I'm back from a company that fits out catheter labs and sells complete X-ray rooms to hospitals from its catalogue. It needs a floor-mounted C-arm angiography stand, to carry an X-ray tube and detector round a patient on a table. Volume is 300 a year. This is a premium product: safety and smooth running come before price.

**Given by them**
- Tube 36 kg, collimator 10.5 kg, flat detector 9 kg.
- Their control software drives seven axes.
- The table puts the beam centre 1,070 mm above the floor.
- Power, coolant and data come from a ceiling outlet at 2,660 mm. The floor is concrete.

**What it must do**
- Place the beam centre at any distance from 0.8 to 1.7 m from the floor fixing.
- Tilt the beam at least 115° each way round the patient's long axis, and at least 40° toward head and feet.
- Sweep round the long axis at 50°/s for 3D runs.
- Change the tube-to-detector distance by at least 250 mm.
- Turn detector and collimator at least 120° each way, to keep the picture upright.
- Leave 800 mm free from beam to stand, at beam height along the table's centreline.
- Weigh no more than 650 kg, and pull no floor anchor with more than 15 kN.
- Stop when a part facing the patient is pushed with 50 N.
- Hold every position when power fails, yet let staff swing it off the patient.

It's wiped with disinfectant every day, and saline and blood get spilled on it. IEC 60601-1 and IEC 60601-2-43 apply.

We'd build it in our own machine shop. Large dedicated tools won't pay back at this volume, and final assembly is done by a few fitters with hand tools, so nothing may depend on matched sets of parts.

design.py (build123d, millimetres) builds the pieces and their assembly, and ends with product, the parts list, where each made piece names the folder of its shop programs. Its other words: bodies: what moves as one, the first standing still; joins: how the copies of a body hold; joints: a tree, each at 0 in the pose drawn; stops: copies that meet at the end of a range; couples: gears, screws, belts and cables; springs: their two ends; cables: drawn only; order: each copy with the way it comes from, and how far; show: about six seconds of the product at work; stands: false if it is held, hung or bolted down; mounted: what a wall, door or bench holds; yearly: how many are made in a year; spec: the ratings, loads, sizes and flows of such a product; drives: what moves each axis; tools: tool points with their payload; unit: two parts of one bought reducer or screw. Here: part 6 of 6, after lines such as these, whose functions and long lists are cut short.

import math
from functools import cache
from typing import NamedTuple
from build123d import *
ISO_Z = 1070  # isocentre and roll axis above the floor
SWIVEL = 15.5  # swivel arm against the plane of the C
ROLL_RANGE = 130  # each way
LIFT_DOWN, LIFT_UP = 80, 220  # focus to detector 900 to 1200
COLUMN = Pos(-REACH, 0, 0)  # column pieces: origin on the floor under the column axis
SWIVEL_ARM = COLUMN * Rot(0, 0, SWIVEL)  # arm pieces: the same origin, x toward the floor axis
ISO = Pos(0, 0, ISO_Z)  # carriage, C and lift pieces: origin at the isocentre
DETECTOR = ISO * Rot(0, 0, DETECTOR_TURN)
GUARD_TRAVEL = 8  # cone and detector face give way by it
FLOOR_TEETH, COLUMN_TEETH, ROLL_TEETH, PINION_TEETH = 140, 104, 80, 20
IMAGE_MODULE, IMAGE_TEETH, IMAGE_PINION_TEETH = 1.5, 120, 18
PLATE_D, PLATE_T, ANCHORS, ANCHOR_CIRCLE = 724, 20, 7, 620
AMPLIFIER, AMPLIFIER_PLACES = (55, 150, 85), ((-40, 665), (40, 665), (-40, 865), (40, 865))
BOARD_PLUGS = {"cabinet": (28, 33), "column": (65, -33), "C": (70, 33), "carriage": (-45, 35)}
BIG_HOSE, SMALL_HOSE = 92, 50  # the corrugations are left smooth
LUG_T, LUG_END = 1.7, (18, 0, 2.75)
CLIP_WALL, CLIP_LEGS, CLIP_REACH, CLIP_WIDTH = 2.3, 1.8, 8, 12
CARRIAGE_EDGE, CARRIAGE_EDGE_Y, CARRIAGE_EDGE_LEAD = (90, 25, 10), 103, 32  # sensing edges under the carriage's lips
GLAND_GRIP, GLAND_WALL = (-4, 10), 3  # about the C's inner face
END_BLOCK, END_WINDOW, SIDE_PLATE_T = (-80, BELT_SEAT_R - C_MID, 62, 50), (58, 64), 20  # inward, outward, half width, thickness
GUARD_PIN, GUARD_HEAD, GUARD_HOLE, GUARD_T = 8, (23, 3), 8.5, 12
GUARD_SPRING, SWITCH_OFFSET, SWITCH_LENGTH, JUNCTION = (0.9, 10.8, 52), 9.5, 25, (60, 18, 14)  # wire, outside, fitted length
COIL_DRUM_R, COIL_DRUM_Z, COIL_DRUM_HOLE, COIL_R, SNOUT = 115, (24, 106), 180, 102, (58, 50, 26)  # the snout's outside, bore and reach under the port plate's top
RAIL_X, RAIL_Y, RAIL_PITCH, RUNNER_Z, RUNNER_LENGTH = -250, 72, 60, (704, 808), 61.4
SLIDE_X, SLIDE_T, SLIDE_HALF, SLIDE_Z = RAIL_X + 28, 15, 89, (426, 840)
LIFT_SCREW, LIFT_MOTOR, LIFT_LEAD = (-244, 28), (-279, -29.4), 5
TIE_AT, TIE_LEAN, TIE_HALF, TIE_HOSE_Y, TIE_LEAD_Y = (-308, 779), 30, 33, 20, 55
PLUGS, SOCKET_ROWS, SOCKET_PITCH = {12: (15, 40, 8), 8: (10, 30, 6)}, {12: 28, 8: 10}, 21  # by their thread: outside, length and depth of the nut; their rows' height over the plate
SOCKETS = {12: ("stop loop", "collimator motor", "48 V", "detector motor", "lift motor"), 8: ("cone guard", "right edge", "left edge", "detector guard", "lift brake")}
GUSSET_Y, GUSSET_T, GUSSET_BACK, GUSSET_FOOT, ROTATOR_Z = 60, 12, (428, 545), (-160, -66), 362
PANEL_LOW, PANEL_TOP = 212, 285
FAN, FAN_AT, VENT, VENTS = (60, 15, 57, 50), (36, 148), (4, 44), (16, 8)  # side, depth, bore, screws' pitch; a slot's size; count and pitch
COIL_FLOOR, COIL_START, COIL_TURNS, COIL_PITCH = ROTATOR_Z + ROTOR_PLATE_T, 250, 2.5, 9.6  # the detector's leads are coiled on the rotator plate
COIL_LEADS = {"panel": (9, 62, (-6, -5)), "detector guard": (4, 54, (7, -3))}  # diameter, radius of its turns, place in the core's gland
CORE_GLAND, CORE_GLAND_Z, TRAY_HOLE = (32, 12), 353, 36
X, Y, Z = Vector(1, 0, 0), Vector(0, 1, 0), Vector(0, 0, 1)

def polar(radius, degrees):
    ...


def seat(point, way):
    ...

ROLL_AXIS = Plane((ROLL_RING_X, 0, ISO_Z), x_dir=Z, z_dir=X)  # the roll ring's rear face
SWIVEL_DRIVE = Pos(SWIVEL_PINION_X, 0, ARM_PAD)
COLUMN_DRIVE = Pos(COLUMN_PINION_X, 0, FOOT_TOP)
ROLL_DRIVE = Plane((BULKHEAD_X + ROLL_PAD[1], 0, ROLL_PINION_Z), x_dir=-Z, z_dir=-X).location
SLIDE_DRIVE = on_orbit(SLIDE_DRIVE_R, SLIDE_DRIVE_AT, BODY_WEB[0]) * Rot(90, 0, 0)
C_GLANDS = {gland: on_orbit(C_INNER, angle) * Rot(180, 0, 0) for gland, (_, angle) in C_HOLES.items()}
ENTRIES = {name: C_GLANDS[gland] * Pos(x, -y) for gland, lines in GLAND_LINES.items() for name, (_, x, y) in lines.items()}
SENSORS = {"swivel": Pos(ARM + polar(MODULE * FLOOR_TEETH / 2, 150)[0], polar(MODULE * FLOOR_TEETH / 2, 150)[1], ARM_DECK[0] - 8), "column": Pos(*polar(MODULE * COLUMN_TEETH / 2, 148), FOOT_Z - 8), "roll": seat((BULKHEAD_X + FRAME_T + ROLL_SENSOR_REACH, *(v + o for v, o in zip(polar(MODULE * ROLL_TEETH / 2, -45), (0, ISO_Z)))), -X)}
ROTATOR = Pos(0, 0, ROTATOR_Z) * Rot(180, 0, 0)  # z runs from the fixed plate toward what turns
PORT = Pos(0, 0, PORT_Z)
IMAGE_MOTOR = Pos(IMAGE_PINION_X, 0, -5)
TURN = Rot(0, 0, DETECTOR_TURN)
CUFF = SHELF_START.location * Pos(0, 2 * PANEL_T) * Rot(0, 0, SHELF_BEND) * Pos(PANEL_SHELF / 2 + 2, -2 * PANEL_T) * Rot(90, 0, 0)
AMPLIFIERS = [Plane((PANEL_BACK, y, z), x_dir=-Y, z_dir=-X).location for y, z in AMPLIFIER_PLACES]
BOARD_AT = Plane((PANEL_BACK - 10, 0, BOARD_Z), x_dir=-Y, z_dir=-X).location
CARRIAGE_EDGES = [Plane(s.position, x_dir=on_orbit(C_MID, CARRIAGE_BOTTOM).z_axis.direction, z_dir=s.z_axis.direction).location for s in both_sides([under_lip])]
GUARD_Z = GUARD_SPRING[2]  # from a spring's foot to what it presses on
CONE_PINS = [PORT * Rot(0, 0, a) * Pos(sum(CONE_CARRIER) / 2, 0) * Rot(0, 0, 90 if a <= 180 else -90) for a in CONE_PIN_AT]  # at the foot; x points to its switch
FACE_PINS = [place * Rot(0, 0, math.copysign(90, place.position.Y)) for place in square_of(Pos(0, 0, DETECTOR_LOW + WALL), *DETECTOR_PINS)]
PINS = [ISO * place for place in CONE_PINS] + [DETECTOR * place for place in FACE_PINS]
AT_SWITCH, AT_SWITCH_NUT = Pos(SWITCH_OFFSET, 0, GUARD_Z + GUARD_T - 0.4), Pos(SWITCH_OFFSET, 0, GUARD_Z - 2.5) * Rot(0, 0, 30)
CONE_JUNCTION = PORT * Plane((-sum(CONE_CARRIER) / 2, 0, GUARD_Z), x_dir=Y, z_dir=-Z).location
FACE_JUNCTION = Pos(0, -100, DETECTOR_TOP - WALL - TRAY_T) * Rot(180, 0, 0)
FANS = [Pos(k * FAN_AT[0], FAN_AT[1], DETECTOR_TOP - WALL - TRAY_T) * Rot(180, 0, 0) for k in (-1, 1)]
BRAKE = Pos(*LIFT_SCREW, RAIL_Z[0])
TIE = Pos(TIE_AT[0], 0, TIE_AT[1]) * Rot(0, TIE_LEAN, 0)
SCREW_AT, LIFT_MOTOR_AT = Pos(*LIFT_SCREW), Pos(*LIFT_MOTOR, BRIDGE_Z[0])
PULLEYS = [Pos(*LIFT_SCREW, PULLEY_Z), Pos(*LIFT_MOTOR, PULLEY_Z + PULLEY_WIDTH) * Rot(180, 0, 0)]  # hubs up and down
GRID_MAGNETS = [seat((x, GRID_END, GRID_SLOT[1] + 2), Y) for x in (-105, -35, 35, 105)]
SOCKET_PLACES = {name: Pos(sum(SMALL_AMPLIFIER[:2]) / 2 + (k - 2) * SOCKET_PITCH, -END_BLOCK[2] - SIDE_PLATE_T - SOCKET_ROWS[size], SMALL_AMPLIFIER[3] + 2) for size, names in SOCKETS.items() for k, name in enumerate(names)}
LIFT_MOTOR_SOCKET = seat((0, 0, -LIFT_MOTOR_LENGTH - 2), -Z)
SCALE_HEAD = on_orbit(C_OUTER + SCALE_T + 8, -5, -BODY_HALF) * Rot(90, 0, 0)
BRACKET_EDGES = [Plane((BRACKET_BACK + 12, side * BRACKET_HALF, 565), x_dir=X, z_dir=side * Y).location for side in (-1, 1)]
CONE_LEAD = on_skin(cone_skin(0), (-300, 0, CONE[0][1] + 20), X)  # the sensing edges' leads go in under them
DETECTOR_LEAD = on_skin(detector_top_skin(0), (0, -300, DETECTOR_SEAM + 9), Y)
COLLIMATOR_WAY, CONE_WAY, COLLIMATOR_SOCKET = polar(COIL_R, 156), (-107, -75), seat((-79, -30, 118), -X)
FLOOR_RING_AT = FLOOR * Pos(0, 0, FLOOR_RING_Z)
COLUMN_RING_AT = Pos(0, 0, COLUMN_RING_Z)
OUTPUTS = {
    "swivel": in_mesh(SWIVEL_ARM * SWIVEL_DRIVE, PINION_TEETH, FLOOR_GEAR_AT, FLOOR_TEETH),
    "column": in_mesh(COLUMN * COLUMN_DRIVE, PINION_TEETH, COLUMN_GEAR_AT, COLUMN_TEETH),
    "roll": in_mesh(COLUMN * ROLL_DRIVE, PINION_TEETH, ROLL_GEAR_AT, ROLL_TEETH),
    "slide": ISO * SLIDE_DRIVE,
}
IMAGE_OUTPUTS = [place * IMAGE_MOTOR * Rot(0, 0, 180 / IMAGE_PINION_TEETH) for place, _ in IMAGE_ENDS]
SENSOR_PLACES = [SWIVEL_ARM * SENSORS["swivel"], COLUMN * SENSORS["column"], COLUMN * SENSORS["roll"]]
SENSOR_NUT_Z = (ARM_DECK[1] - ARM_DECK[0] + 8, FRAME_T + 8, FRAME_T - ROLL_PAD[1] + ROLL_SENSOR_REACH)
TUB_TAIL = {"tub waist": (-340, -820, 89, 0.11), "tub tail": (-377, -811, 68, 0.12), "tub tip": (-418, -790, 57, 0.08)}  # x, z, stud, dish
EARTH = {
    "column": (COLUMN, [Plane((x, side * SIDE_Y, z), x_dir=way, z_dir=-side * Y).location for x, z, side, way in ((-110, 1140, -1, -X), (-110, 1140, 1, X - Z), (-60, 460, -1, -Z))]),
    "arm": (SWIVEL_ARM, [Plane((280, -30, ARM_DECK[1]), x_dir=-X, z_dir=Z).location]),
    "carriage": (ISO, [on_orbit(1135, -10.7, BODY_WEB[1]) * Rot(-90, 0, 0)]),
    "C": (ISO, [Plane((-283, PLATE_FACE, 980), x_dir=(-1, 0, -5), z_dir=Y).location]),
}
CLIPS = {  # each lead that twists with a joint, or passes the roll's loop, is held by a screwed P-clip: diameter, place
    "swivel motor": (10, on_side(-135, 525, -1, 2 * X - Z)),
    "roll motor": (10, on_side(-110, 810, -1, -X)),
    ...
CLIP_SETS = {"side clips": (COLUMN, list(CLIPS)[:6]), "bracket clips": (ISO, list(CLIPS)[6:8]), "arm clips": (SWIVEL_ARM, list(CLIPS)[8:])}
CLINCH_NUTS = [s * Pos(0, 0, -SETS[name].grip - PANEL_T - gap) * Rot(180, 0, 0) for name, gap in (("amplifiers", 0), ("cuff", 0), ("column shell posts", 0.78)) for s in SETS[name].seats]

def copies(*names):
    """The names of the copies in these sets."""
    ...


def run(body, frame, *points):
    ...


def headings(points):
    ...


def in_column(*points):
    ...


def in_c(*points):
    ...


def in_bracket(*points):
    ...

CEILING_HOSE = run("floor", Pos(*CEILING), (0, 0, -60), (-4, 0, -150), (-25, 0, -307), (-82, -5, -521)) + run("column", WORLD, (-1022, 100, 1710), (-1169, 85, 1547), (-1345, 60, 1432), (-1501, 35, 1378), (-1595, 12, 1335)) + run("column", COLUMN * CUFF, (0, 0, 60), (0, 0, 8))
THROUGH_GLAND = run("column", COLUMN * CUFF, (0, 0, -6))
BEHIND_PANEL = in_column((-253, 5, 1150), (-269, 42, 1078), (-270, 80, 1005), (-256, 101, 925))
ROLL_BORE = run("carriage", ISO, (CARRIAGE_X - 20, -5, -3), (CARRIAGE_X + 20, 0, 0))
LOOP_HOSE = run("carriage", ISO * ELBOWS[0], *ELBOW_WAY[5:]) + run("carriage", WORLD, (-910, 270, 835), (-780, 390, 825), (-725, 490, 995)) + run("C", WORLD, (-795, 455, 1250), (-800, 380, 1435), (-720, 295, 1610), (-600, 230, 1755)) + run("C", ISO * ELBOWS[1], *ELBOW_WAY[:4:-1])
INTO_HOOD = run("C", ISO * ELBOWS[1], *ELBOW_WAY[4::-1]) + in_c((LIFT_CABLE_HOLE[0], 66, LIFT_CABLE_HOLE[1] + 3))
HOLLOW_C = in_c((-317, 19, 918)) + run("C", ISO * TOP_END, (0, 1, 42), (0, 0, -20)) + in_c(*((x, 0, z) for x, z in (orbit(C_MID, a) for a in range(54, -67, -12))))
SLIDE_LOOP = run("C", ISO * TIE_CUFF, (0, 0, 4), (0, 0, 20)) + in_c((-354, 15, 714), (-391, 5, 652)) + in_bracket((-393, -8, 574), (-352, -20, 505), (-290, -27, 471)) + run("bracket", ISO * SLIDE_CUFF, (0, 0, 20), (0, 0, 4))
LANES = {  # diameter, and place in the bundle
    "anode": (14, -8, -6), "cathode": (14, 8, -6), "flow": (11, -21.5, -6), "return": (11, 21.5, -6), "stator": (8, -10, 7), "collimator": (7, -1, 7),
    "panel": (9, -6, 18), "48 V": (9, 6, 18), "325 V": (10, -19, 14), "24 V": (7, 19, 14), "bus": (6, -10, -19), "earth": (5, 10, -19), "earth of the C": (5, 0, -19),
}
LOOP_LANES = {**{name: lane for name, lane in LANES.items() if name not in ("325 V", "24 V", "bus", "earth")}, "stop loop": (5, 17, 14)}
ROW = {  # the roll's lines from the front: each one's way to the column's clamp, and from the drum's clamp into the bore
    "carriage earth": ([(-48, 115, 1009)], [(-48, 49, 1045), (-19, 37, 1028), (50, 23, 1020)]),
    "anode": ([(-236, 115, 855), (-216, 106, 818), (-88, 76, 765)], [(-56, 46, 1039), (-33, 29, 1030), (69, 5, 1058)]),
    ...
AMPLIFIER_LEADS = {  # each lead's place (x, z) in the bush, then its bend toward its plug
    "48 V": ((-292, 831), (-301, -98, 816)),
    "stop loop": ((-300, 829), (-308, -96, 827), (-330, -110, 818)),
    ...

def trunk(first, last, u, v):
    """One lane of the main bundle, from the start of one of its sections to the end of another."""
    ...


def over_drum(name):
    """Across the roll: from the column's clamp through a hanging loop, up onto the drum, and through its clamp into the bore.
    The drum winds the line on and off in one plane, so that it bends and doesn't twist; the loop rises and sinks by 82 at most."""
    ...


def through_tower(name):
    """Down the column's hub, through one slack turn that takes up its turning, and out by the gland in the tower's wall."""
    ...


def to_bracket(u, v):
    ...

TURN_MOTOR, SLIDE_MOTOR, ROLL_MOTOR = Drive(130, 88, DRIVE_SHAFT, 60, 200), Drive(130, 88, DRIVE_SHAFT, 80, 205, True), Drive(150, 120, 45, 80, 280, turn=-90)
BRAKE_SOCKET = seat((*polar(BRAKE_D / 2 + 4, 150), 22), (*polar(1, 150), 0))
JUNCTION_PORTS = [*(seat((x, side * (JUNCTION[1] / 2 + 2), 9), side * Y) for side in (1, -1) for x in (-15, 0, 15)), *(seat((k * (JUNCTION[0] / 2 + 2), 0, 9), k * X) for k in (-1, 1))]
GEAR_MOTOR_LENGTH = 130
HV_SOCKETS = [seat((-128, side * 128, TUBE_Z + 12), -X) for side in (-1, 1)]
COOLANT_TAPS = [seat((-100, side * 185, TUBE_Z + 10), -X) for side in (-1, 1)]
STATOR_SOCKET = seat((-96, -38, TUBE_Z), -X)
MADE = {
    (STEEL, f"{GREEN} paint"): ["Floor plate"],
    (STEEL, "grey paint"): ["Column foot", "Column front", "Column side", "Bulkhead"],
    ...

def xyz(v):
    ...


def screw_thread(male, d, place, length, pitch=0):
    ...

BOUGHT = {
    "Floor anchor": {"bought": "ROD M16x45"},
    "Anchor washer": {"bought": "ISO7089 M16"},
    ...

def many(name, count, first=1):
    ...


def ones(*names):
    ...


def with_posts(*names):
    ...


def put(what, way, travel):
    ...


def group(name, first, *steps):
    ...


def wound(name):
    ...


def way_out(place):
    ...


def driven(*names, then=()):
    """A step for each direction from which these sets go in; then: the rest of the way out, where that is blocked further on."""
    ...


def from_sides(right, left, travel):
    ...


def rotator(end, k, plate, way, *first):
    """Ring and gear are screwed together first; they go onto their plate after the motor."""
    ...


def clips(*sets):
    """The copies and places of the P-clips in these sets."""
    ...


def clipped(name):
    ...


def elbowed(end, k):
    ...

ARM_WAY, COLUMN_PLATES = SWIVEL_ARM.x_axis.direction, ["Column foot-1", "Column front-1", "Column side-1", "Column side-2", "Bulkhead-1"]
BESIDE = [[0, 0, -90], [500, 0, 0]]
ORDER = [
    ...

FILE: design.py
    group("slide plate", "Slide plate-1", put("Slide cuff-1", -X, 30), put("Slide cuff nut-1", X, 15)),
    put("@slide plate", X, 60), *driven("runners", "nut block", "gusset dowels"), put(many("Gusset", 2), X, 20), *driven("gussets", then=[[-20, 0, 0], [0, -300, 0]]), put(copies("rotator dowels"), -Z, 26),
    rotator("detector", 2, "Rotator plate-1", -Z, *clipped("bracket clips")), put("@detector rotator", -Z, 120), *driven("rotator plate", then=BESIDE),
    group("tray", "Tray-1", put("Detector top-1", Z, 90), *driven("detector top"), put([*many("Fan", 2), "Junction box-2"], -Z, 70), *driven("fans", "face junction", "coil core posts")),
    put("@tray", -Z, 70), *driven("detector load", "panel posts", then=BESIDE),
    group("coil core", "Coil core-1", put("Coil gland-1", -Z, 15)), put("@coil core", Z, 40), *driven("coil core"), put("Coil housing-1", Z, 45), *driven("coil housing"),
    group(
        "panel", "Flat panel-1", put(many("Grid magnet", len(GRID_MAGNETS)), -DETECTOR.y_axis.direction, 340), *(put(f"Guard bar-{k}", way * DETECTOR.x_axis.direction, 10) for k, way in ((1, 1), (2, -1))),
        *driven("guard bars"), put(many("Guard switch", 4, 4), -Z, 45), put(many("Switch nut", 4, 4), -Z, 45), put(many("Guard pin", 4, 4), Z, 100),
    ),
    put("@panel", -Z, 80), *driven("panel", then=BESIDE), put(many("Guard spring", 4, 4), -Z, 60),
    put("Detector bottom-1", -Z, 70), *driven("detector bottom", then=BESIDE), wound("Detector sensing edge-1"), put("Scatter grid-1", -DETECTOR.y_axis.direction, 370),
    *from_sides(many("Hood block", 2), many("Hood block", 2, 3), 20), *driven("hood blocks", "bracket top posts", "drum posts"),
    *driven("lift elbow posts"), *from_sides("Hood right-1", "Hood left-1", 140), *driven("hood"), *elbowed("lift", 2),
    *from_sides("Bracket cover right-1", "Bracket cover left-1", 130), *driven("bracket", "bracket top", "drum"), *from_sides("Bracket sensing edge-1", "Bracket sensing edge-2", 10),
    *driven("carriage cover posts", "carriage elbow posts"), *from_sides("Carriage cover right-1", "Carriage cover left-1", 180), *driven("carriage cover"), *elbowed("carriage", 1),
    *(put(f"Carriage sensing edge-{k + 1}", way_out(place), 15) for k, place in enumerate(CARRIAGE_EDGES)),
    group(
        "rear panel", "Rear panel-1", put(many("Clinch nut", 8), X, 5), put(many("Clinch nut", 4, 9), -way_out(CUFF), 5), *(put(f"Clinch nut-{k + 1}", way_out(CLINCH_NUTS[k]), 5) for k in range(12, len(CLINCH_NUTS))),
        put(many("Amplifier", 4), -X, 20), *driven("amplifiers", "board posts"), put("Stop board-1", -X, 20), *driven("board"),
        put("Hose cuff-1", way_out(CUFF), 20), *driven("cuff", "column shell posts"), put("Cable gland-1", way_out(CUFF), 30),
        wound("Wide edge trim-1"), wound("Edge trim-1"), wound("Edge trim-2"),
    ),
    put("@rear panel", -X, 50), *driven("rear panel", "skirt posts", "magnet posts"), *from_sides(many("Pot magnet", 2), many("Pot magnet", 2, 3), 12),
    *from_sides("Skirt right-1", "Skirt left-1", 170), *driven("skirt"),
    group("right shell", "Column shell right-1", put(many("Magnet disc", 2), Y, 20)), group("left shell", "Column shell left-1", put(many("Magnet disc", 2, 3), -Y, 20)),
    *from_sides("@right shell", "@left shell", 190), *driven("column shell"), wound("Column seal-1"),
    put("Ceiling outlet-1", -Z, 20), *driven("outlet", then=[[0, 0, -140], [400, 0, 0]]),
]

C_DOWEL_SETS = {  # and what they are pressed into
    **dict.fromkeys(("top block dowels", "low block dowels", "belt clamp dowels", "tensioner dowels"), "C profile-1"),
    "top plate dowels": "End block-2", "low plate dowels": "End block-1", "tube dowels": "X-ray tube-1", "port dowels": "X-ray tube-1", "collimator stop": "Port plate-1",
}
BODIES = {
    "floor": ["Floor plate-1"],
    "arm": [
        *ones("Floor bearing inner ring", "Swivel arm", "Tread plate", "Arm front cover", "Arm rear cover", "Kick strip", "Floor bumper", "Turn drive", "Eccentric sleeve", "Tooth sensor", "Sensor nut", "Stand bearing outer ring", "Column gear", "Tower gland"),
        *many("Strip nut", 4), "Earth lug-4", *clips("arm clips"), *copies("arm", "arm earth", "arm clips", "swivel drive", "column ring", "kick strip", "arm cover top"), *with_posts("arm cover side", "tread", "arm cover rear"),
    ],
    "column": [
        *COLUMN_PLATES, *ones("Stand bearing inner ring", "Column hub", "Roll drive", "Rear panel", "Stop board", "Hose cuff", "Cable gland", "Pinion guard", "Skirt right", "Skirt left", "Column shell right", "Column shell left"),
        "Turn drive-2", "Stand bearing outer ring-2", *many("Eccentric sleeve", 2, 2), *ones("Wide edge trim", "Column seal"), *many("Edge trim", 2), *many("Tooth sensor", 2, 2), *many("Sensor nut", 2, 2), *many("Amplifier", 4), *many("Pot magnet", 4), *many("Magnet disc", 4),
        *many("Clinch nut", len(CLINCH_NUTS)), *many("Earth lug", 3), "Cable clamp-1", *clips("side clips"), *copies("side clips", "pinion guard", "column earth", "foot", "foot dowels", "roll ring", "column drive", "roll drive", "magnet posts", "rear panel", "amplifiers", "cuff"), *with_posts("skirt", "column shell", "board", "column clamp"),
    ],
    "carriage": [
        *ones("Roll gear", "Roll hub", "Carriage body", "Slide drive", "Scale head", "Carriage cover right", "Carriage cover left", "Hose elbow", "Carriage gland"),
        "Stand bearing inner ring-2", *many("Cheek", 2), *many("Track roller", 8), *many("Eccentric roller", 8), *many("Roller nut", 16), *many("Idler", 2), *many("Idler nut", 2), *many("Belt loop", 2), *many("Track guard", 4), "Earth lug-5",
        *many("Roller shim", 16), *many("Slide buffer", 4), *many("Carriage sensing edge", 2),
        *ones("Drum shell", "Drum flange"), *many("Drum rim", 2), "Cable clamp-2", *many("Clinch nut", 2, len(CLINCH_NUTS) + 1),
        *copies("roll gear", "cable drum", "carriage clamp", "carriage", "carriage dowels", "slide drive", "cheeks", "track guards", "scale head", "cheek dowels", "carriage earth"), *with_posts("carriage cover", "carriage elbow"),
    ],
    "C": [
        *ones("C profile", "Lift gland", "Scale strip", "End cap", "X-ray tube", "Port plate", "Image bearing inner ring", "Gear motor", "Tail block", "Tube lid", "Tube tub", "Pod seal", "Coil drum"),
        *ones("Toothed plate", "Belt clamp", "Tensioner housing", *C_GLANDS, "Cable bush"), *many("Plug M12", 6), *many("Plug M8", 5),
        *ones("Bridge", "Tie", "Rail stop", "Brake plate", "Lift brake", "Small amplifier", "Screw support", "Lift motor", "Lift belt", "Hood right", "Hood left"), "Hose elbow-2", "Slide cuff-2", "Slide cuff nut-2", "Earth lug-6",
        *(copy for name in ("Inner wire", "Outer wire", "Side band", "Slide belt", "Belt rack", "End block", "Cradle plate", "Lift plate", "Lift rail", "Buffer") for copy in many(name, 2)),
        *many("End stop", 4), *many("Stop washer", 8), *many("Guard pin", 3), *many("Guard spring", 3), *many("Hood block", 4), *with_posts("end cap", "coil drum", "tub end", *TUB_TAIL),
        *copies("top stops", "low stops", "belt clamp", "tensioner", "jack screws", *C_DOWEL_SETS, "top block", "top plates", "low block", "low plates", "tube", "port plate", "cone pins", "collimator ring", "collimator motor", "lid", "lid tail", "tail block"),
        *copies("rails", "rail stops", "lift brake", "C earth", "bridge", "tie", "lift motor", "screw support", "small amplifier", "hood blocks", "hood"), *with_posts("lift elbow"),
    ],
    "bracket": [
        *ones("Ball nut", "Nut block", "Slide plate", "Slide cuff", "Slide cuff nut", "Rotator plate", "Bracket cover right", "Bracket cover left"),
        "Image bearing inner ring-2", "Gear motor-2", *many("Runner", 4), *many("Gusset", 2), *many("Bracket sensing edge", 2), "Coil housing-1", *clips("bracket clips"),
        *copies("coil housing", "bracket clips", "runners", "ball nut", "nut block", "gussets", "gusset dowels", "rotator plate", "rotator dowels", "detector stop", "detector ring", "detector motor", "bracket"), *with_posts("bracket top", "drum"),
    ],
    "detector": [
        *ones("Tray", "Flat panel", "Scatter grid", "Detector top", "Detector sensing edge", "Coil core", "Coil gland"), *many("Guard bar", 2), *many("Guard switch", 4, 4), *many("Switch nut", 4, 4), *many("Guard spring", 4, 4), *many("Fan", 2), "Junction box-2",
        *many("Grid magnet", len(GRID_MAGNETS)), "Image bearing outer ring-2", "Image gear-2", *copies("detector gear", "detector load", "detector top", "guard bars", "fans", "face junction"), *with_posts("panel", "coil core"),
    ],
    "face guard": ["Detector bottom-1", *many("Guard pin", 4, 4), *copies("detector bottom")],
    "cone guard": [*ones("Cone carrier", "Collimator cone", "Cone sensing edge", "Junction box"), *many("Guard switch", 3), *many("Switch nut", 3), *copies("cone junction"), *with_posts("cone")],
    "collimator": [*ones("Image bearing outer ring", "Image gear", "Collimator"), *copies("collimator gear", "collimator load")],
    "swivel pinion": ones("Turn drive shaft", "Key", "Pinion", "Circlip"),
    "column pinion": ["Turn drive shaft-2", "Key-2", "Pinion-2", "Circlip-2"],
    "roll pinion": ones("Roll drive shaft", "Roll pinion", "Roll circlip"),
    "slide pulley": ["Slide drive shaft-1", "Key-3", "Slide pulley-1", "Circlip-3"],
    "collimator pinion": ["Gear motor shaft-1", "Image pinion-1", *copies("collimator pinion")],
    "detector pinion": ["Gear motor shaft-2", "Image pinion-2", *copies("detector pinion")],
    "lift screw": [*ones("Ball screw", "Support inner ring", "Screw nut", "Screw pulley", "Lift brake hub"), *copies("screw pulley")],
    "lift motor": [*ones("Lift motor shaft", "Motor pulley"), *copies("motor pulley")],
}


def hinge(name, on, moves, place, limits=None):
    return {"name": name, "type": "hinge", "on": on, "moves": moves, "at": xyz(place.position), "axis": xyz(way_out(place)), **({"range": limits} if limits else {})}


def stop(joint, at, *between):
    return {"joint": joint, "at": at, "between": list(between)}


def spur(follows, drive, ratio, pinion_copy, gear_copy):
    return {"follows": follows, "drive": drive, "ratio": ratio, "between": [pinion_copy, gear_copy]}


def drive(joint, case, shaft, rated, speed):
    return {"joint": joint, "by": [case, shaft], "rated": rated, "peak": round(1.6 * rated), "speed": speed, "brake": True}


def cable(d, finish, *runs):
    points = [point for part in runs for point in part]
    return {"d": d, "finish": finish, "through": [[body, xyz(p), xyz(way)] for (body, p), way in zip(points, headings(points))]}


def line(name, finish, last, *runs):
    """A line from the cabinet, which keeps its lane to the end of that section."""
    d, u, v = LANES[name]
    way = trunk(CEILING_HOSE, BEHIND_PANEL, u, v) + over_drum(name) + trunk(ROLL_BORE, last, u, v) if name in ROW else trunk(CEILING_HOSE, last, u, v)
    return cable(d, finish, way, *runs)


def earth(link, k=0):
    """The straight end of a lead, into an earth lug."""
    frame, lugs = EARTH[link]
    return run(link, frame * lugs[k] * Pos(*LUG_END), (14, 0, 1), (0, 0, 0))


def clamped(name):
    """The straight run of a lead through its clip."""
    d, place = CLIPS[name]
    return run(next((link for link in ("arm", "bracket") if name in CLIP_SETS[link + " clips"][1]), "column"), place, *((k * CLIP_WIDTH / 2, 0, d / 2 + CLIP_WALL) for k in (-1.5, -1, 1, 1.5)))


def plug(body, place, out=8, x=0, y=0):
    """The straight end of a lead, into the socket at this place."""
    return run(body, place, (x, y, out), (x, y, 0))


def amplifier(k, socket, x=0):
    return plug("column", COLUMN * AMPLIFIERS[k] * Pos(10 + x, 45 * ("motor", "bus", "supply").index(socket) - 45, AMPLIFIER[2]), 5)


def small_amplifier(name):
    """From the inside of the lift frame, out through the bush and down into the plug of that name."""
    (x, z), *bend = AMPLIFIER_LEADS[name]
    return in_c((x, -END_BLOCK[2], z), (x, -END_BLOCK[2] - 8, z), *bend) + plug("C", ISO * SOCKET_PLACES[name] * Pos(0, 0, PLUGS[12 if name in SOCKETS[12] else 8][1]), 2)


def to_tie(name, u, v, *points):
    """From the small amplifier over to the small hose, and through it."""
    return small_amplifier(name)[::-1] + in_c(*points) + to_bracket(u, v)


def under_carriage(k, x):
    """The straight end of a lead, into one of the carriage's sensing edges."""
    return plug("carriage", ISO * CARRIAGE_EDGES[k] * Pos(CARRIAGE_EDGE_LEAD, 0) * Rot(180, 0, 0), 4, 0, x)


def on_board(name):
    return plug("column", COLUMN * BOARD_AT * Pos(*BOARD_PLUGS[name], 11))


def junction(body, place, port, out=4):
    return plug(body, place * JUNCTION_PORTS[port], out)


def switch(body, k):
    return plug(body, PINS[k] * AT_SWITCH * seat((0, 0, -SWITCH_LENGTH), -Z), 4)


def cone_lead(port, k, *points):
    """From the cone's junction box round to a switch, by radius, angle and height."""
    return cable(3, SIGNAL, junction("cone guard", ISO * CONE_JUNCTION, port)[::-1], run("cone guard", ISO * PORT, *((*polar(r, a), z) for r, a, z in points)), switch("cone guard", k))


def face_lead(port, k):
    """From the detector's junction box over the panel, down past a guard bar's end, and up into its switch."""
    i, j = (math.copysign(1, c) for c in tuple(FACE_PINS[k].position)[:2])
    way = [(36 * i, -100 + 32 * j, 300), (110 * i, 125 * j, 297), (150 * i, 160 * j, 296), (162 * i, 178 * j, 276), (162 * i, 180 * j, 226), (162 * i, 171 * j, 211)]
    return cable(3, SIGNAL, junction("detector", DETECTOR * FACE_JUNCTION, port)[::-1], run("detector", DETECTOR, *way), switch("detector", k + 3))


def edge_lead(name, side, *points):
    """From the small amplifier to one of the bracket's sensing edges."""
    way = in_bracket((-180, 16 * side - 20, 505), (-192, 45 * side, 560), (-193, 75 * side, 565))
    return cable(3, SIGNAL, to_tie(name, 5 * side - 3, 9, *points), way, plug("bracket", ISO * BRACKET_EDGES[side > 0] * Rot(180, 0, 0), 8))


def collimator_coil():
    """Nearly five turns in the drum, which tighten to R 95 and open to R 110 as the collimator turns."""
    points = [(*polar(COIL_R, 200 + 45 * k), 42 + 1.6 * k) for k in range(40)]
    return run("C", ISO * PORT, *points[:20]) + run("collimator", ISO * PORT, *points[20:])


def detector_coil(name, *inward):
    """Two and a half turns round the core, which tighten by 13% and open by 18% as the detector turns; then in and down through its gland."""
    _, radius, place = COIL_LEADS[name]
    count = round(8 * COIL_TURNS)
    points = [(*polar(radius, COIL_START + 45 * k), COIL_FLOOR + 5.5 + COIL_PITCH * k / 8) for k in range(count + 1)]
    return in_bracket(*points[: count // 2]) + run("detector", ISO, *points[count // 2 :]) + run("detector", DETECTOR, *inward, *((*place, CORE_GLAND_Z + z) for z in (CORE_GLAND[1] + 2, CORE_GLAND[1], -3, -5)))


def out_of_c(name, *points):
    """From the hollow of the C up, and straight through the gland that grips it."""
    low, high = GLAND_GRIP
    return run("C", ISO * ENTRIES[name], *points, *((0, 0, z) for z in (low - 2, low, high, high + 2)))


# The supplies, a fuse for each, the controller and the stop buttons stand in the room's cabinet. Its lines hang from the
# room's cable support above the ceiling outlet, which only trims the hole, and are gripped again by the gland on the column.
# 325 V DC link, 12 A: looped through the four amplifiers (8 A, 20 A peak, each with a brake output), as is the controller's bus.
#   Amplifier 1: swivel drive (3.7 A), with brake and encoder in one hybrid cable; tooth sensor 1 on its second encoder input.
#   Amplifier 2: column drive (3.7 A), likewise; tooth sensor 2.
#   Amplifier 3: roll drive (6.6 A), likewise; tooth sensor 3.
#   Amplifier 4: slide drive (4.4 A), likewise; scale head.
# 48 V DC, 10 A, with the bus in one cable: small amplifier, for the lift motor (5.5 A) and both gear motors (1.8 A at 24 V), each with
#   brake and absolute encoder in its cable, and for the ball screw's own brake (0.3 A) and encoder. It sets that brake if screw and motor disagree.
#   Its guard inputs take the bracket's two sensing edges, and a junction box each in cone and detector, with their edges and guard switches.
# 24 V DC, 5 A: stop board. Each of two channels runs through the stop buttons, the carriage's two sensing edges and the guard inputs to a
#   force-guided relay, which holds itself. When either drops, the quick-stop inputs of all five amplifiers stop the axes under power, within 0.25 s
#   from full speed; 0.3 s after the touch a delayed relay cuts the brakes, through a 33 V clamp; at 1 s two more open the two safe-torque-off
#   inputs. So the motors bear the C until the brakes do. Reset needs all of them dropped.
#   The back-off button at the table bridges the guards, never the stop buttons, while it is held; the controller then allows only
#   a creep away from the touch. Near table and patient, where the C's end cap passes the arm, and in the last 10 degrees of the slide, it allows 100 mm/s: the stop then takes 4 mm.
# 24 V battery in the cabinet, by a hold-to-run key: opens the brakes of swivel and column turn, which bear no weight, so that the C can be
#   pushed off the patient without power. It shares the stop board's cable, and goes on to the release inputs of amplifiers 1 and 2.
# 24 V DC, 4 A: collimator (with its bus) and flat panel (with its fibre), each by a cable of its own; the panel feeds its two fans (0.07 A each).
# Earth, 6 mm2: one lead to the column, and on from there to arm and carriage; one to the C. The installer bonds the floor plate
#   at an anchor. Bracket and detector carry 48 V at most.
# Generator, 125 kV, and cooler: two high-voltage cables, the stator cable and two coolant hoses, to the X-ray tube.
# All lines that cross the roll or the detector's turn are of flexing grade; the panel's fibre is bend-insensitive.
HOSE, POWER, SIGNAL, COOLANT, GREEN_YELLOW = "#56595c rubber", "orange rubber", "black rubber", "blue rubber", "#9db52c rubber"
CABLES = [
    cable(BIG_HOSE, HOSE, CEILING_HOSE),
    cable(BIG_HOSE, HOSE, LOOP_HOSE),
    cable(SMALL_HOSE, HOSE, SLIDE_LOOP),
    *(line(name, "grey rubber", HOLLOW_C, out_of_c(name, (78, 0, -60), (19, 0, -44)), in_c((-209, 23 * s, -836), (-188, 68 * s, -800)), plug("C", ISO * socket, 10)) for name, s, socket in zip(("anode", "cathode"), (-1, 1), HV_SOCKETS)),
    *(line(name, COOLANT, HOLLOW_C, out_of_c(name, (69, -15 * s, -58), (14, -5 * s, -38)), in_c((-224, 30 * s, -819), (-199, 123 * s, -785), (-159, 169 * s, -790)), plug("C", ISO * tap_place, 15)) for name, s, tap_place in zip(("flow", "return"), (-1, 1), COOLANT_TAPS)),
    line("stator", POWER, HOLLOW_C, out_of_c("stator", (50, 3, -46), (12, 0, -34)), in_c((-248, -14, -824), (-183, -30, -802)), plug("C", ISO * STATOR_SOCKET, 20)),
    line("collimator", SIGNAL, HOLLOW_C, out_of_c("collimator", (47, 4, -45), (9, 1, -30)), in_c((-253, 7, -821), (-127, 36, -768), (*COLLIMATOR_WAY, -718)), run("C", ISO * PORT, (*COLLIMATOR_WAY, 0), (*COLLIMATOR_WAY, 22), (*polar(COIL_R, 168), 40)), collimator_coil(), run("collimator", ISO * PORT * TURN, (-99, 40, 112), (-113, -2, 118), (-106, -22, 118)), plug("collimator", ISO * PORT * TURN * COLLIMATOR_SOCKET, 8)),
    line("panel", SIGNAL, INTO_HOOD, in_c((-289, 34, 884), (-289, 16, 847)), to_bracket(-6, -4), in_bracket((-172, -34, 448), (-141, -36, 400), (-131, -36, 391)), clamped("panel")[::-1], in_bracket((-57, -44, 386)), detector_coil("panel", (23, 48, 406), (1, 36, 404), (-8, 9, 390)), run("detector", DETECTOR, (-4, 2, 321), (-2, 14, 305)), plug("detector", DETECTOR * seat((0, 50, PANEL_TOP + 6), -Y))),
    line("48 V", POWER, INTO_HOOD, in_c((-297, 37, 896), (-288, -2, 862), (-291, -27, 844)), small_amplifier("48 V")),
    line("325 V", POWER, THROUGH_GLAND, in_column((-272, 21, 1169), (-339, 16, 1013), (-322, 32, 950)), amplifier(3, "supply")),
    *(cable(6, POWER, amplifier(a, "supply", 5)[::-1], in_column(*way), amplifier(b, "supply", -5)) for a, b, way in ((3, 2, [(-318, -10, 910)]), (2, 0, [(-318, -62, 880), (-318, -62, 740)]), (0, 1, [(-318, -10, 710)]))),
    line("24 V", SIGNAL, THROUGH_GLAND, in_column((-265, -21, 1174), (-262, -34, 1066)), on_board("cabinet")),
    cable(5, SIGNAL, on_board("column")[::-1], in_column((-262, -56, 977), (-296, -24, 945), (-302, -26, 885)), amplifier(2, "bus", -5)),
    *(cable(5, SIGNAL, amplifier(a, "bus")[::-1], in_column(*way), amplifier(b, "bus")) for a, b, way in ((2, 3, [(-310, -10, 865)]), (3, 1, [(-308, 14, 835), (-308, 14, 695)]), (1, 0, [(-310, -10, 665)]))),
    cable(5, SIGNAL, on_board("C")[::-1], over_drum("stop loop"), trunk(ROLL_BORE, INTO_HOOD, *LOOP_LANES["stop loop"][1:]), in_c((-285, 34, 873), (-280, 9, 850), (-291, -22, 834)), small_amplifier("stop loop")),
    cable(4, SIGNAL, on_board("carriage")[::-1], over_drum("carriage edges"), run("carriage", ISO, (-1224, 43, -11), (-1182, 52, -34), (-1145, 88, -130), (-1130, 122, -290), (-1030, 130, -468), (-916, 116, -491), (-898, 111, -494)), under_carriage(1, -2)),
    cable(3, SIGNAL, under_carriage(1, 2)[::-1], run("carriage", ISO, (-889, 91, -491), (-913, 35, -509), (-913, -38, -509), (-891, -93, -492)), under_carriage(0, 0)),

    cable(10, POWER, amplifier(0, "motor")[::-1], in_column((-316, -52, 592), (-275, -80, 545), (-190, -114, 545)), clamped("swivel motor"), in_column((-82, -114, 493), (-31, -73, 418), (-5, -43, 359)), through_tower("swivel motor"), run("arm", SWIVEL_ARM, (183, 2, 173)), clamped("motor in the arm"), run("arm", SWIVEL_ARM, (302, 62, 120), (353, 65, 162)), plug("arm", SWIVEL_ARM * SWIVEL_DRIVE * TURN_MOTOR.socket, 120)),
    cable(10, POWER, amplifier(1, "motor")[::-1], in_column((-316, 32, 592), (-275, 50, 510), (-190, 60, 425)), plug("column", COLUMN * COLUMN_DRIVE * TURN_MOTOR.socket, 60)),
    cable(10, POWER, amplifier(2, "motor")[::-1], in_column((-314, -59, 820), (-323, -81, 818), (-314, -103, 815), (-290, -112, 812), (-205, -104, 806)), clamped("roll motor")[::-1], in_column((-55, -117, 810), (-22, -82, 807), (-28, -36, 795), (-68, -8, 764)), plug("column", COLUMN * ROLL_DRIVE * ROLL_MOTOR.socket, 25)),
    cable(10, POWER, amplifier(3, "motor")[::-1], over_drum("slide motor"), run("carriage", ISO, (-1240, 5, -42), (-1190, -15, -32), (-1150, -55, -36)), plug("carriage", ISO * SLIDE_DRIVE * SLIDE_MOTOR.socket, 80)),
    cable(5, SIGNAL, amplifier(0, "bus", 5)[::-1], in_column((-310, -74, 635), (-270, -96, 530), (-180, -118, 506)), clamped("swivel sensor"), in_column((-86, -117, 459), (-41, -80, 391), (-7, -51, 345)), through_tower("swivel sensor"), run("arm", SWIVEL_ARM, (215, 30, 142)), clamped("sensor in the arm"), run("arm", SWIVEL_ARM, (319, 114, 122), (410, 111, 186)), plug("arm", SENSOR_PLACES[0] * Pos(0, 0, 60))),
    cable(5, SIGNAL, amplifier(1, "bus", -5)[::-1], in_column((-310, 58, 635), (-270, 74, 520), (-160, 84, 440)), plug("column", SENSOR_PLACES[1] * Pos(0, 0, 60), 20)),
    cable(5, SIGNAL, amplifier(2, "bus", 5)[::-1], in_column((-308, -53, 856), (-317, -22, 820), (-262, 71, 762), (-200, 115, 762), (-137, 121, 848)), clamped("roll sensor"), in_column((-130, 116, 935), (-115, 94, 977)), plug("column", SENSOR_PLACES[2] * Pos(0, 0, 60), 15)),
    cable(5, SIGNAL, amplifier(3, "bus", -5)[::-1], over_drum("scale"), run("carriage", ISO, (-1230, -6, -50), (-1150, -30, -70), (-1090, -70, -92)), plug("carriage", ISO * SCALE_HEAD * seat((0, 7, -12), Y), 15)),
    cable(6, POWER, small_amplifier("lift motor")[::-1], in_c((-279, -49, 819)), plug("C", ISO * LIFT_MOTOR_AT * LIFT_MOTOR_SOCKET * Pos(0, 0, PLUGS[12][1]), 1)),
    cable(5, SIGNAL, small_amplifier("lift brake")[::-1], in_c((-271, -32, 826), (-277, 14, 832), (-290, 47, 818)), run("C", ISO * TIE, (0, TIE_LEAD_Y, SLIDE_T + 5), (0, TIE_LEAD_Y, -5)), in_c((-312, 56, 730), (-300, 56, 650), (-288, 52, 620)), plug("C", ISO * BRAKE * BRAKE_SOCKET, 5)),
    cable(5, SIGNAL, small_amplifier("collimator motor")[::-1], in_c((-293, -22, 828), (-293, 7, 853), (-309, 14, 884)), trunk(HOLLOW_C, HOLLOW_C, 8, 7)[1:], out_of_c("collimator motor", (48, -4, -45), (14, -2, -33)), in_c((-247, 5, -834), (-172, -3, -853), (-122, -2, -854)), plug("C", ISO * PORT * IMAGE_MOTOR * seat((0, 0, -GEAR_MOTOR_LENGTH), -Z), 6)),
    cable(4, SIGNAL, small_amplifier("cone guard")[::-1], in_c((-301, -37, 823), (-305, -18, 844), (-311, -12, 870), (-324, -15, 894)), trunk(HOLLOW_C, HOLLOW_C, -18, 7)[1:], out_of_c("cone guard", (44, 12, -43), (9, 5, -30)), in_c((-252, -17, -802), (-142, -61, -756), (*CONE_WAY, -716)), run("C", ISO * PORT, (*CONE_WAY, 0)), run("cone guard", ISO * PORT, (-117, -69, 24), (-138, -52, 38), (-153, -28, 43)), junction("cone guard", ISO * CONE_JUNCTION, 3, 2)),
    cable(3, SIGNAL, junction("cone guard", ISO * CONE_JUNCTION, 4, 2)[::-1], plug("cone guard", ISO * CONE_LEAD * Rot(180, 0, 0), 4)),
    cone_lead(7, 1, (133, 155, 38), (132, 140, 24), (131, 129, 23)), cone_lead(6, 2, (133, 205, 38), (132, 220, 24), (131, 231, 23)),
    cone_lead(5, 0, (154, 168, 43), *((150, a, 43) for a in range(150, 20, -20)), (138, 19, 26), (131, 9, 23)),
    cable(5, SIGNAL, to_tie("detector motor", 5, 5, (-284, -27, 824), (-279, 9, 820)), in_bracket((-170, -18, 490), (-135, -8, 528), (-112, 0, 527)), plug("bracket", ISO * ROTATOR * IMAGE_MOTOR * seat((0, 0, -GEAR_MOTOR_LENGTH), -Z), 8)),
    cable(4, SIGNAL, to_tie("detector guard", 4, -6, (-283, -29, 813), (-284, 10, 817)), in_bracket((-179, -22, 451), (-171, -21, 441), (-155, -23, 390)), clamped("detector guard"), in_bracket((-107, -24, 383), (-54, -38, 383)), detector_coil("detector guard", (16, 41, 400), (3, 27, 394), (3, 6, 383)), run("detector", DETECTOR, (5, -9, 315), (3, -19, 305)), junction("detector", DETECTOR * FACE_JUNCTION, 4, 20)),
    cable(3, SIGNAL, junction("detector", DETECTOR * FACE_JUNCTION, 1)[::-1], run("detector", DETECTOR, (0, -170, 296), (0, -192, 272)), plug("detector", DETECTOR * DETECTOR_LEAD * Rot(180, 0, 0), 7)),
    *(face_lead(port, k) for k, port in enumerate((5, 3, 0, 2))),
    *(cable(3, SIGNAL, plug("detector", DETECTOR * seat((12 * k, 70, PANEL_TOP + 6), Y))[::-1], plug("detector", DETECTOR * fan * seat((0, FAN[0] / 2, 8), Y))) for k, fan in zip((-1, 1), FANS)),
    edge_lead("right edge", -1, (-295, -25, 817), (-289, -2, 814)), edge_lead("left edge", 1, (-290, -23, 814), (-285, 3, 814)),
    line("bus", SIGNAL, THROUGH_GLAND, in_column((-234, 15, 1182), (-235, 19, 1102), (-336, 12, 950), (-326, 22, 880)), amplifier(3, "bus", 5)),
    line("earth", GREEN_YELLOW, THROUGH_GLAND, in_column((-236, -11, 1182), (-197, -47, 1157), (-157, -119, 1140)), earth("column", 0)),
    line("earth of the C", GREEN_YELLOW, LOOP_HOSE, trunk(INTO_HOOD, INTO_HOOD, *LANES["earth of the C"][1:])[:5], in_c((-297, 98, 930)), earth("C")),
    cable(5, GREEN_YELLOW, earth("column", 1)[::-1], clamped("carriage earth"), over_drum("carriage earth"), run("carriage", ISO, (-1230, 20, -50), (-1172, 26, -60), (-1140, 24, -120)), earth("carriage")),
    cable(5, GREEN_YELLOW, earth("column", 2)[::-1], clamped("arm earth"), in_column((-51, -111, 363), (0, -53, 344)), through_tower("arm earth"), run("arm", SWIVEL_ARM, (214, -29, 112)), clamped("earth in the arm"), earth("arm")),
]
SENSOR_THREADS = {name: {"threads": [screw_thread(False, 12, SENSORS[axis] * Pos(0, 0, z), 16, 1)]} for name, axis, z in zip(("Swivel arm", "Column foot", "Bulkhead"), SENSORS, SENSOR_NUT_Z)}
SENSOR_THREADS |= {name: {"threads": [screw_thread(False, 5, pin * Pos(SWITCH_OFFSET, 0, GUARD_Z + GUARD_T), GUARD_T, 0.5) for pin in pins]} for name, pins in (("Cone carrier", CONE_PINS), ("Guard bar", FACE_PINS[::3]))}
IMAGE_RATIO = IMAGE_TEETH / IMAGE_PINION_TEETH
product = {
    "name": "Floor-mounted C-arm angiography stand",
    "yearly": 300,
    "pieces": {**{name: {"folder": name.lower().replace(" ", "_"), "material": material, "finish": finish, **SENSOR_THREADS.get(name, {})} for (material, finish), names in MADE.items() for name in names}, **BOUGHT},
    "bodies": BODIES,
    "joins": [
        *([a, b, "weld"] for a in ("Column side-1", "Column side-2") for b in ("Column foot-1", "Column front-1", "Bulkhead-1")), ["Column front-1", "Column foot-1", "weld"],
        *([pin, holder, "press"] for name, holder in {"foot dowels": "Column hub-1", "carriage dowels": "Roll hub-1", "cheek dowels": "Carriage body-1", "gusset dowels": "Slide plate-1", "detector stop": "Rotator plate-1", **C_DOWEL_SETS}.items() for pin in copies(name)),
        *([pin, gusset, "press"] for pin, gusset in zip(copies("rotator dowels"), many("Gusset", 2))),
        *([f"Circlip-{k + 1}", shaft, "snap"] for k, shaft in enumerate(("Turn drive shaft-1", "Turn drive shaft-2", "Slide drive shaft-1"))), ["Roll circlip-1", "Roll drive shaft-1", "snap"],
        *([f"Eccentric sleeve-{k + 1}", carrier, "glue"] for k, carrier in enumerate(ones("Swivel arm", "Column foot", "Bulkhead"))),
        # the wires are rolled into their slots until they bed; the order slides them in
        *([wire, "C profile-1", "press"] for wire in many("Inner wire", 2) + many("Outer wire", 2)),
        *([strip, "C profile-1", "glue"] for strip in ("Side band-1", "Side band-2", "Scale strip-1")),
        *([belt, clamp, "clamp"] for belt in many("Slide belt", 2) for clamp in ones("Belt clamp", "Tensioner housing")),
        *([f"Magnet disc-{k}", f"Column shell {'right' if k < 3 else 'left'}-1", "glue"] for k in range(1, 5)),
        *([f"Magnet disc-{k}", f"Pot magnet-{k}", "magnet"] for k in range(1, 5)),
        *([nut, "Rear panel-1", "press"] for nut in many("Clinch nut", len(CLINCH_NUTS))), ["Cable gland-1", "Hose cuff-1", "press"], ["Carriage gland-1", "Hose elbow-1", "press"], ["Lift gland-1", "Hose elbow-2", "press"],
        ["Tower gland-1", "Swivel arm-1", "press"], *([gland, "C profile-1", "press"] for gland in ones(*C_GLANDS)), ["Cable bush-1", "Lift plate-1", "press"],
        ["Coil gland-1", "Coil core-1", "press"], *([nut, "Drum shell-1", "press"] for nut in many("Clinch nut", 2, len(CLINCH_NUTS) + 1)),
        *([ring, "Drum shell-1", "weld"] for ring in ("Drum flange-1", *many("Drum rim", 2))),  # TIG stitches, on the sides away from the lines and the gear
        ["Carriage sensing edge-1", "Carriage cover right-1", "glue"], ["Carriage sensing edge-2", "Carriage cover left-1", "glue"],
        ["Floor bumper-1", "Arm front cover-1", "glue"], ["Cone sensing edge-1", "Collimator cone-1", "glue"], ["Detector sensing edge-1", "Detector top-1", "glue"],
        ["Pod seal-1", "Tube tub-1", "glue"], ["Column seal-1", "Column shell right-1", "glue"], ["Lift brake hub-1", "Ball screw-1", "press"],
        ["Bracket sensing edge-1", "Bracket cover right-1", "glue"], ["Bracket sensing edge-2", "Bracket cover left-1", "glue"],
        *(join for magnet in many("Grid magnet", len(GRID_MAGNETS)) for join in ([magnet, "Flat panel-1", "glue"], ["Scatter grid-1", magnet, "magnet"])),
    ],
    "joints": [
        hinge("swivel", "floor", "arm", FLOOR_RING_AT, [-100, 100]),
        hinge("column turn", "arm", "column", COLUMN * COLUMN_RING_AT, [SWIVEL - 160, SWIVEL + 160]),
        hinge("roll", "column", "carriage", COLUMN * ROLL_AXIS.location, [-ROLL_RANGE, ROLL_RANGE]),
        hinge("slide", "carriage", "C", seat((0, 0, ISO_Z), Y), [-42, 45]),
        {"name": "lift", "type": "slide", "on": "C", "moves": "bracket", "at": [RAIL_X, 0, ISO_Z + RUNNER_Z[0]], "axis": [0, 0, 1], "range": [-LIFT_DOWN, LIFT_UP]},
        hinge("detector turn", "bracket", "detector", ISO * Pos(0, 0, ROTATOR_Z), [-135, 135]),
        hinge("collimator turn", "C", "collimator", ISO * PORT, [-135, 135]),
        {"name": "face guard", "type": "slide", "on": "detector", "moves": "face guard", "at": xyz(PINS[3].position), "axis": [0, 0, 1], "range": [0, GUARD_TRAVEL]},
        {"name": "cone guard", "type": "slide", "on": "C", "moves": "cone guard", "at": xyz(PINS[0].position), "axis": [0, 0, -1], "range": [0, GUARD_TRAVEL]},
        *(hinge(f"{axis} pinion", on, f"{axis} pinion", OUTPUTS[axis]) for axis, on in zip(OUTPUTS, ("arm", "column", "column"))),
        hinge("slide pulley", "carriage", "slide pulley", OUTPUTS["slide"]),
        *(hinge(f"{end} pinion", on, f"{end} pinion", place) for end, on, place in zip(("collimator", "detector"), ("C", "bracket"), IMAGE_OUTPUTS)),
        hinge("lift screw", "C", "lift screw", ISO * PULLEYS[0]),
        hinge("lift motor", "C", "lift motor", ISO * LIFT_MOTOR_AT),
    ],
    "stops": [
        stop("lift", -LIFT_DOWN, "Runner-1", "Rail stop-1"), stop("lift", LIFT_UP, "Nut block-1", "Buffer-1"),
        stop("face guard", 0, "Guard pin-4", "Guard bar-1"), stop("face guard", GUARD_TRAVEL, "Detector bottom-1", "Flat panel-1"),
        stop("cone guard", 0, "Cone carrier-1", "Guard pin-1"), stop("cone guard", GUARD_TRAVEL, "Collimator cone-1", "Tube lid-1"),
    ],
    "springs": [
        {"copy": f"Guard spring-{k + 1}", "from": [foot, xyz(place.position)], "to": [head, xyz((place * Pos(0, 0, GUARD_Z)).position)]}
        for k, (place, (foot, head)) in enumerate(zip(PINS, 3 * [("C", "cone guard")] + 4 * [("face guard", "detector")]))
    ],
    "couples": [
        spur("swivel pinion", "swivel", FLOOR_TEETH / PINION_TEETH, "Pinion-1", "Floor gear-1"),
        spur("column pinion", "column turn", COLUMN_TEETH / PINION_TEETH, "Pinion-2", "Column gear-1"),
        spur("roll pinion", "roll", ROLL_TEETH / PINION_TEETH, "Roll pinion-1", "Roll gear-1"),
        {"follows": "slide pulley", "drive": "slide", "between": ["Slide pulley-1", "Slide belt-1"], "belt": "Belt loop-1"},
        spur("collimator pinion", "collimator turn", -IMAGE_RATIO, "Image pinion-1", "Image gear-1"),
        spur("detector pinion", "detector turn", IMAGE_RATIO, "Image pinion-2", "Image gear-2"),
        {"follows": "lift screw", "drive": "lift", "ratio": -360 / LIFT_LEAD, "between": ["Ball screw-1", "Ball nut-1"], "unit": True},
        {"follows": "lift motor", "drive": "lift screw", "between": ["Motor pulley-1", "Screw pulley-1"], "belt": "Lift belt-1"},
    ],
    "drives": [
        drive("swivel", "Turn drive-1", "Turn drive shaft-1", 930, 23),
        drive("column turn", "Turn drive-2", "Turn drive shaft-2", 690, 24),
        drive("roll", "Roll drive-1", "Roll drive shaft-1", 950, 60),
        drive("slide", "Slide drive-1", "Slide drive shaft-1", 1400, 25),
        drive("lift", "Lift motor-1", "Lift motor shaft-1", 1000, 90),
        drive("detector turn", "Gear motor-2", "Gear motor shaft-2", 19, 50),
        drive("collimator turn", "Gear motor-1", "Gear motor shaft-1", 19, 50),
    ],
    "tools": [{"on": "Flat panel-1", "at": [0, 0, ISO_Z + PANEL_LOW], "payload_kg": 0}],
    "cables": CABLES,
    "order": ORDER,
    "show": [
        {"move": {"swivel": -50, "column turn": 50, "lift": 200}, "seconds": 1.5},
        {"move": {"roll": 55, "slide": 28, "detector turn": -75, "collimator turn": -75}, "seconds": 1.5},
        {"move": {"swivel": 0, "column turn": 0, "roll": -80, "slide": -25, "lift": -60, "detector turn": 60, "collimator turn": 60}, "seconds": 2},
        {"move": {"roll": 0, "slide": 0, "lift": 0, "detector turn": 0, "collimator turn": 0}, "seconds": 1.5},
    ],
    "stands": False,
    "mounted": ["Floor plate-1", *many("Floor anchor", ANCHORS), "Ceiling outlet-1", *copies("outlet")],
    "spec": {"grams": 570000},
}
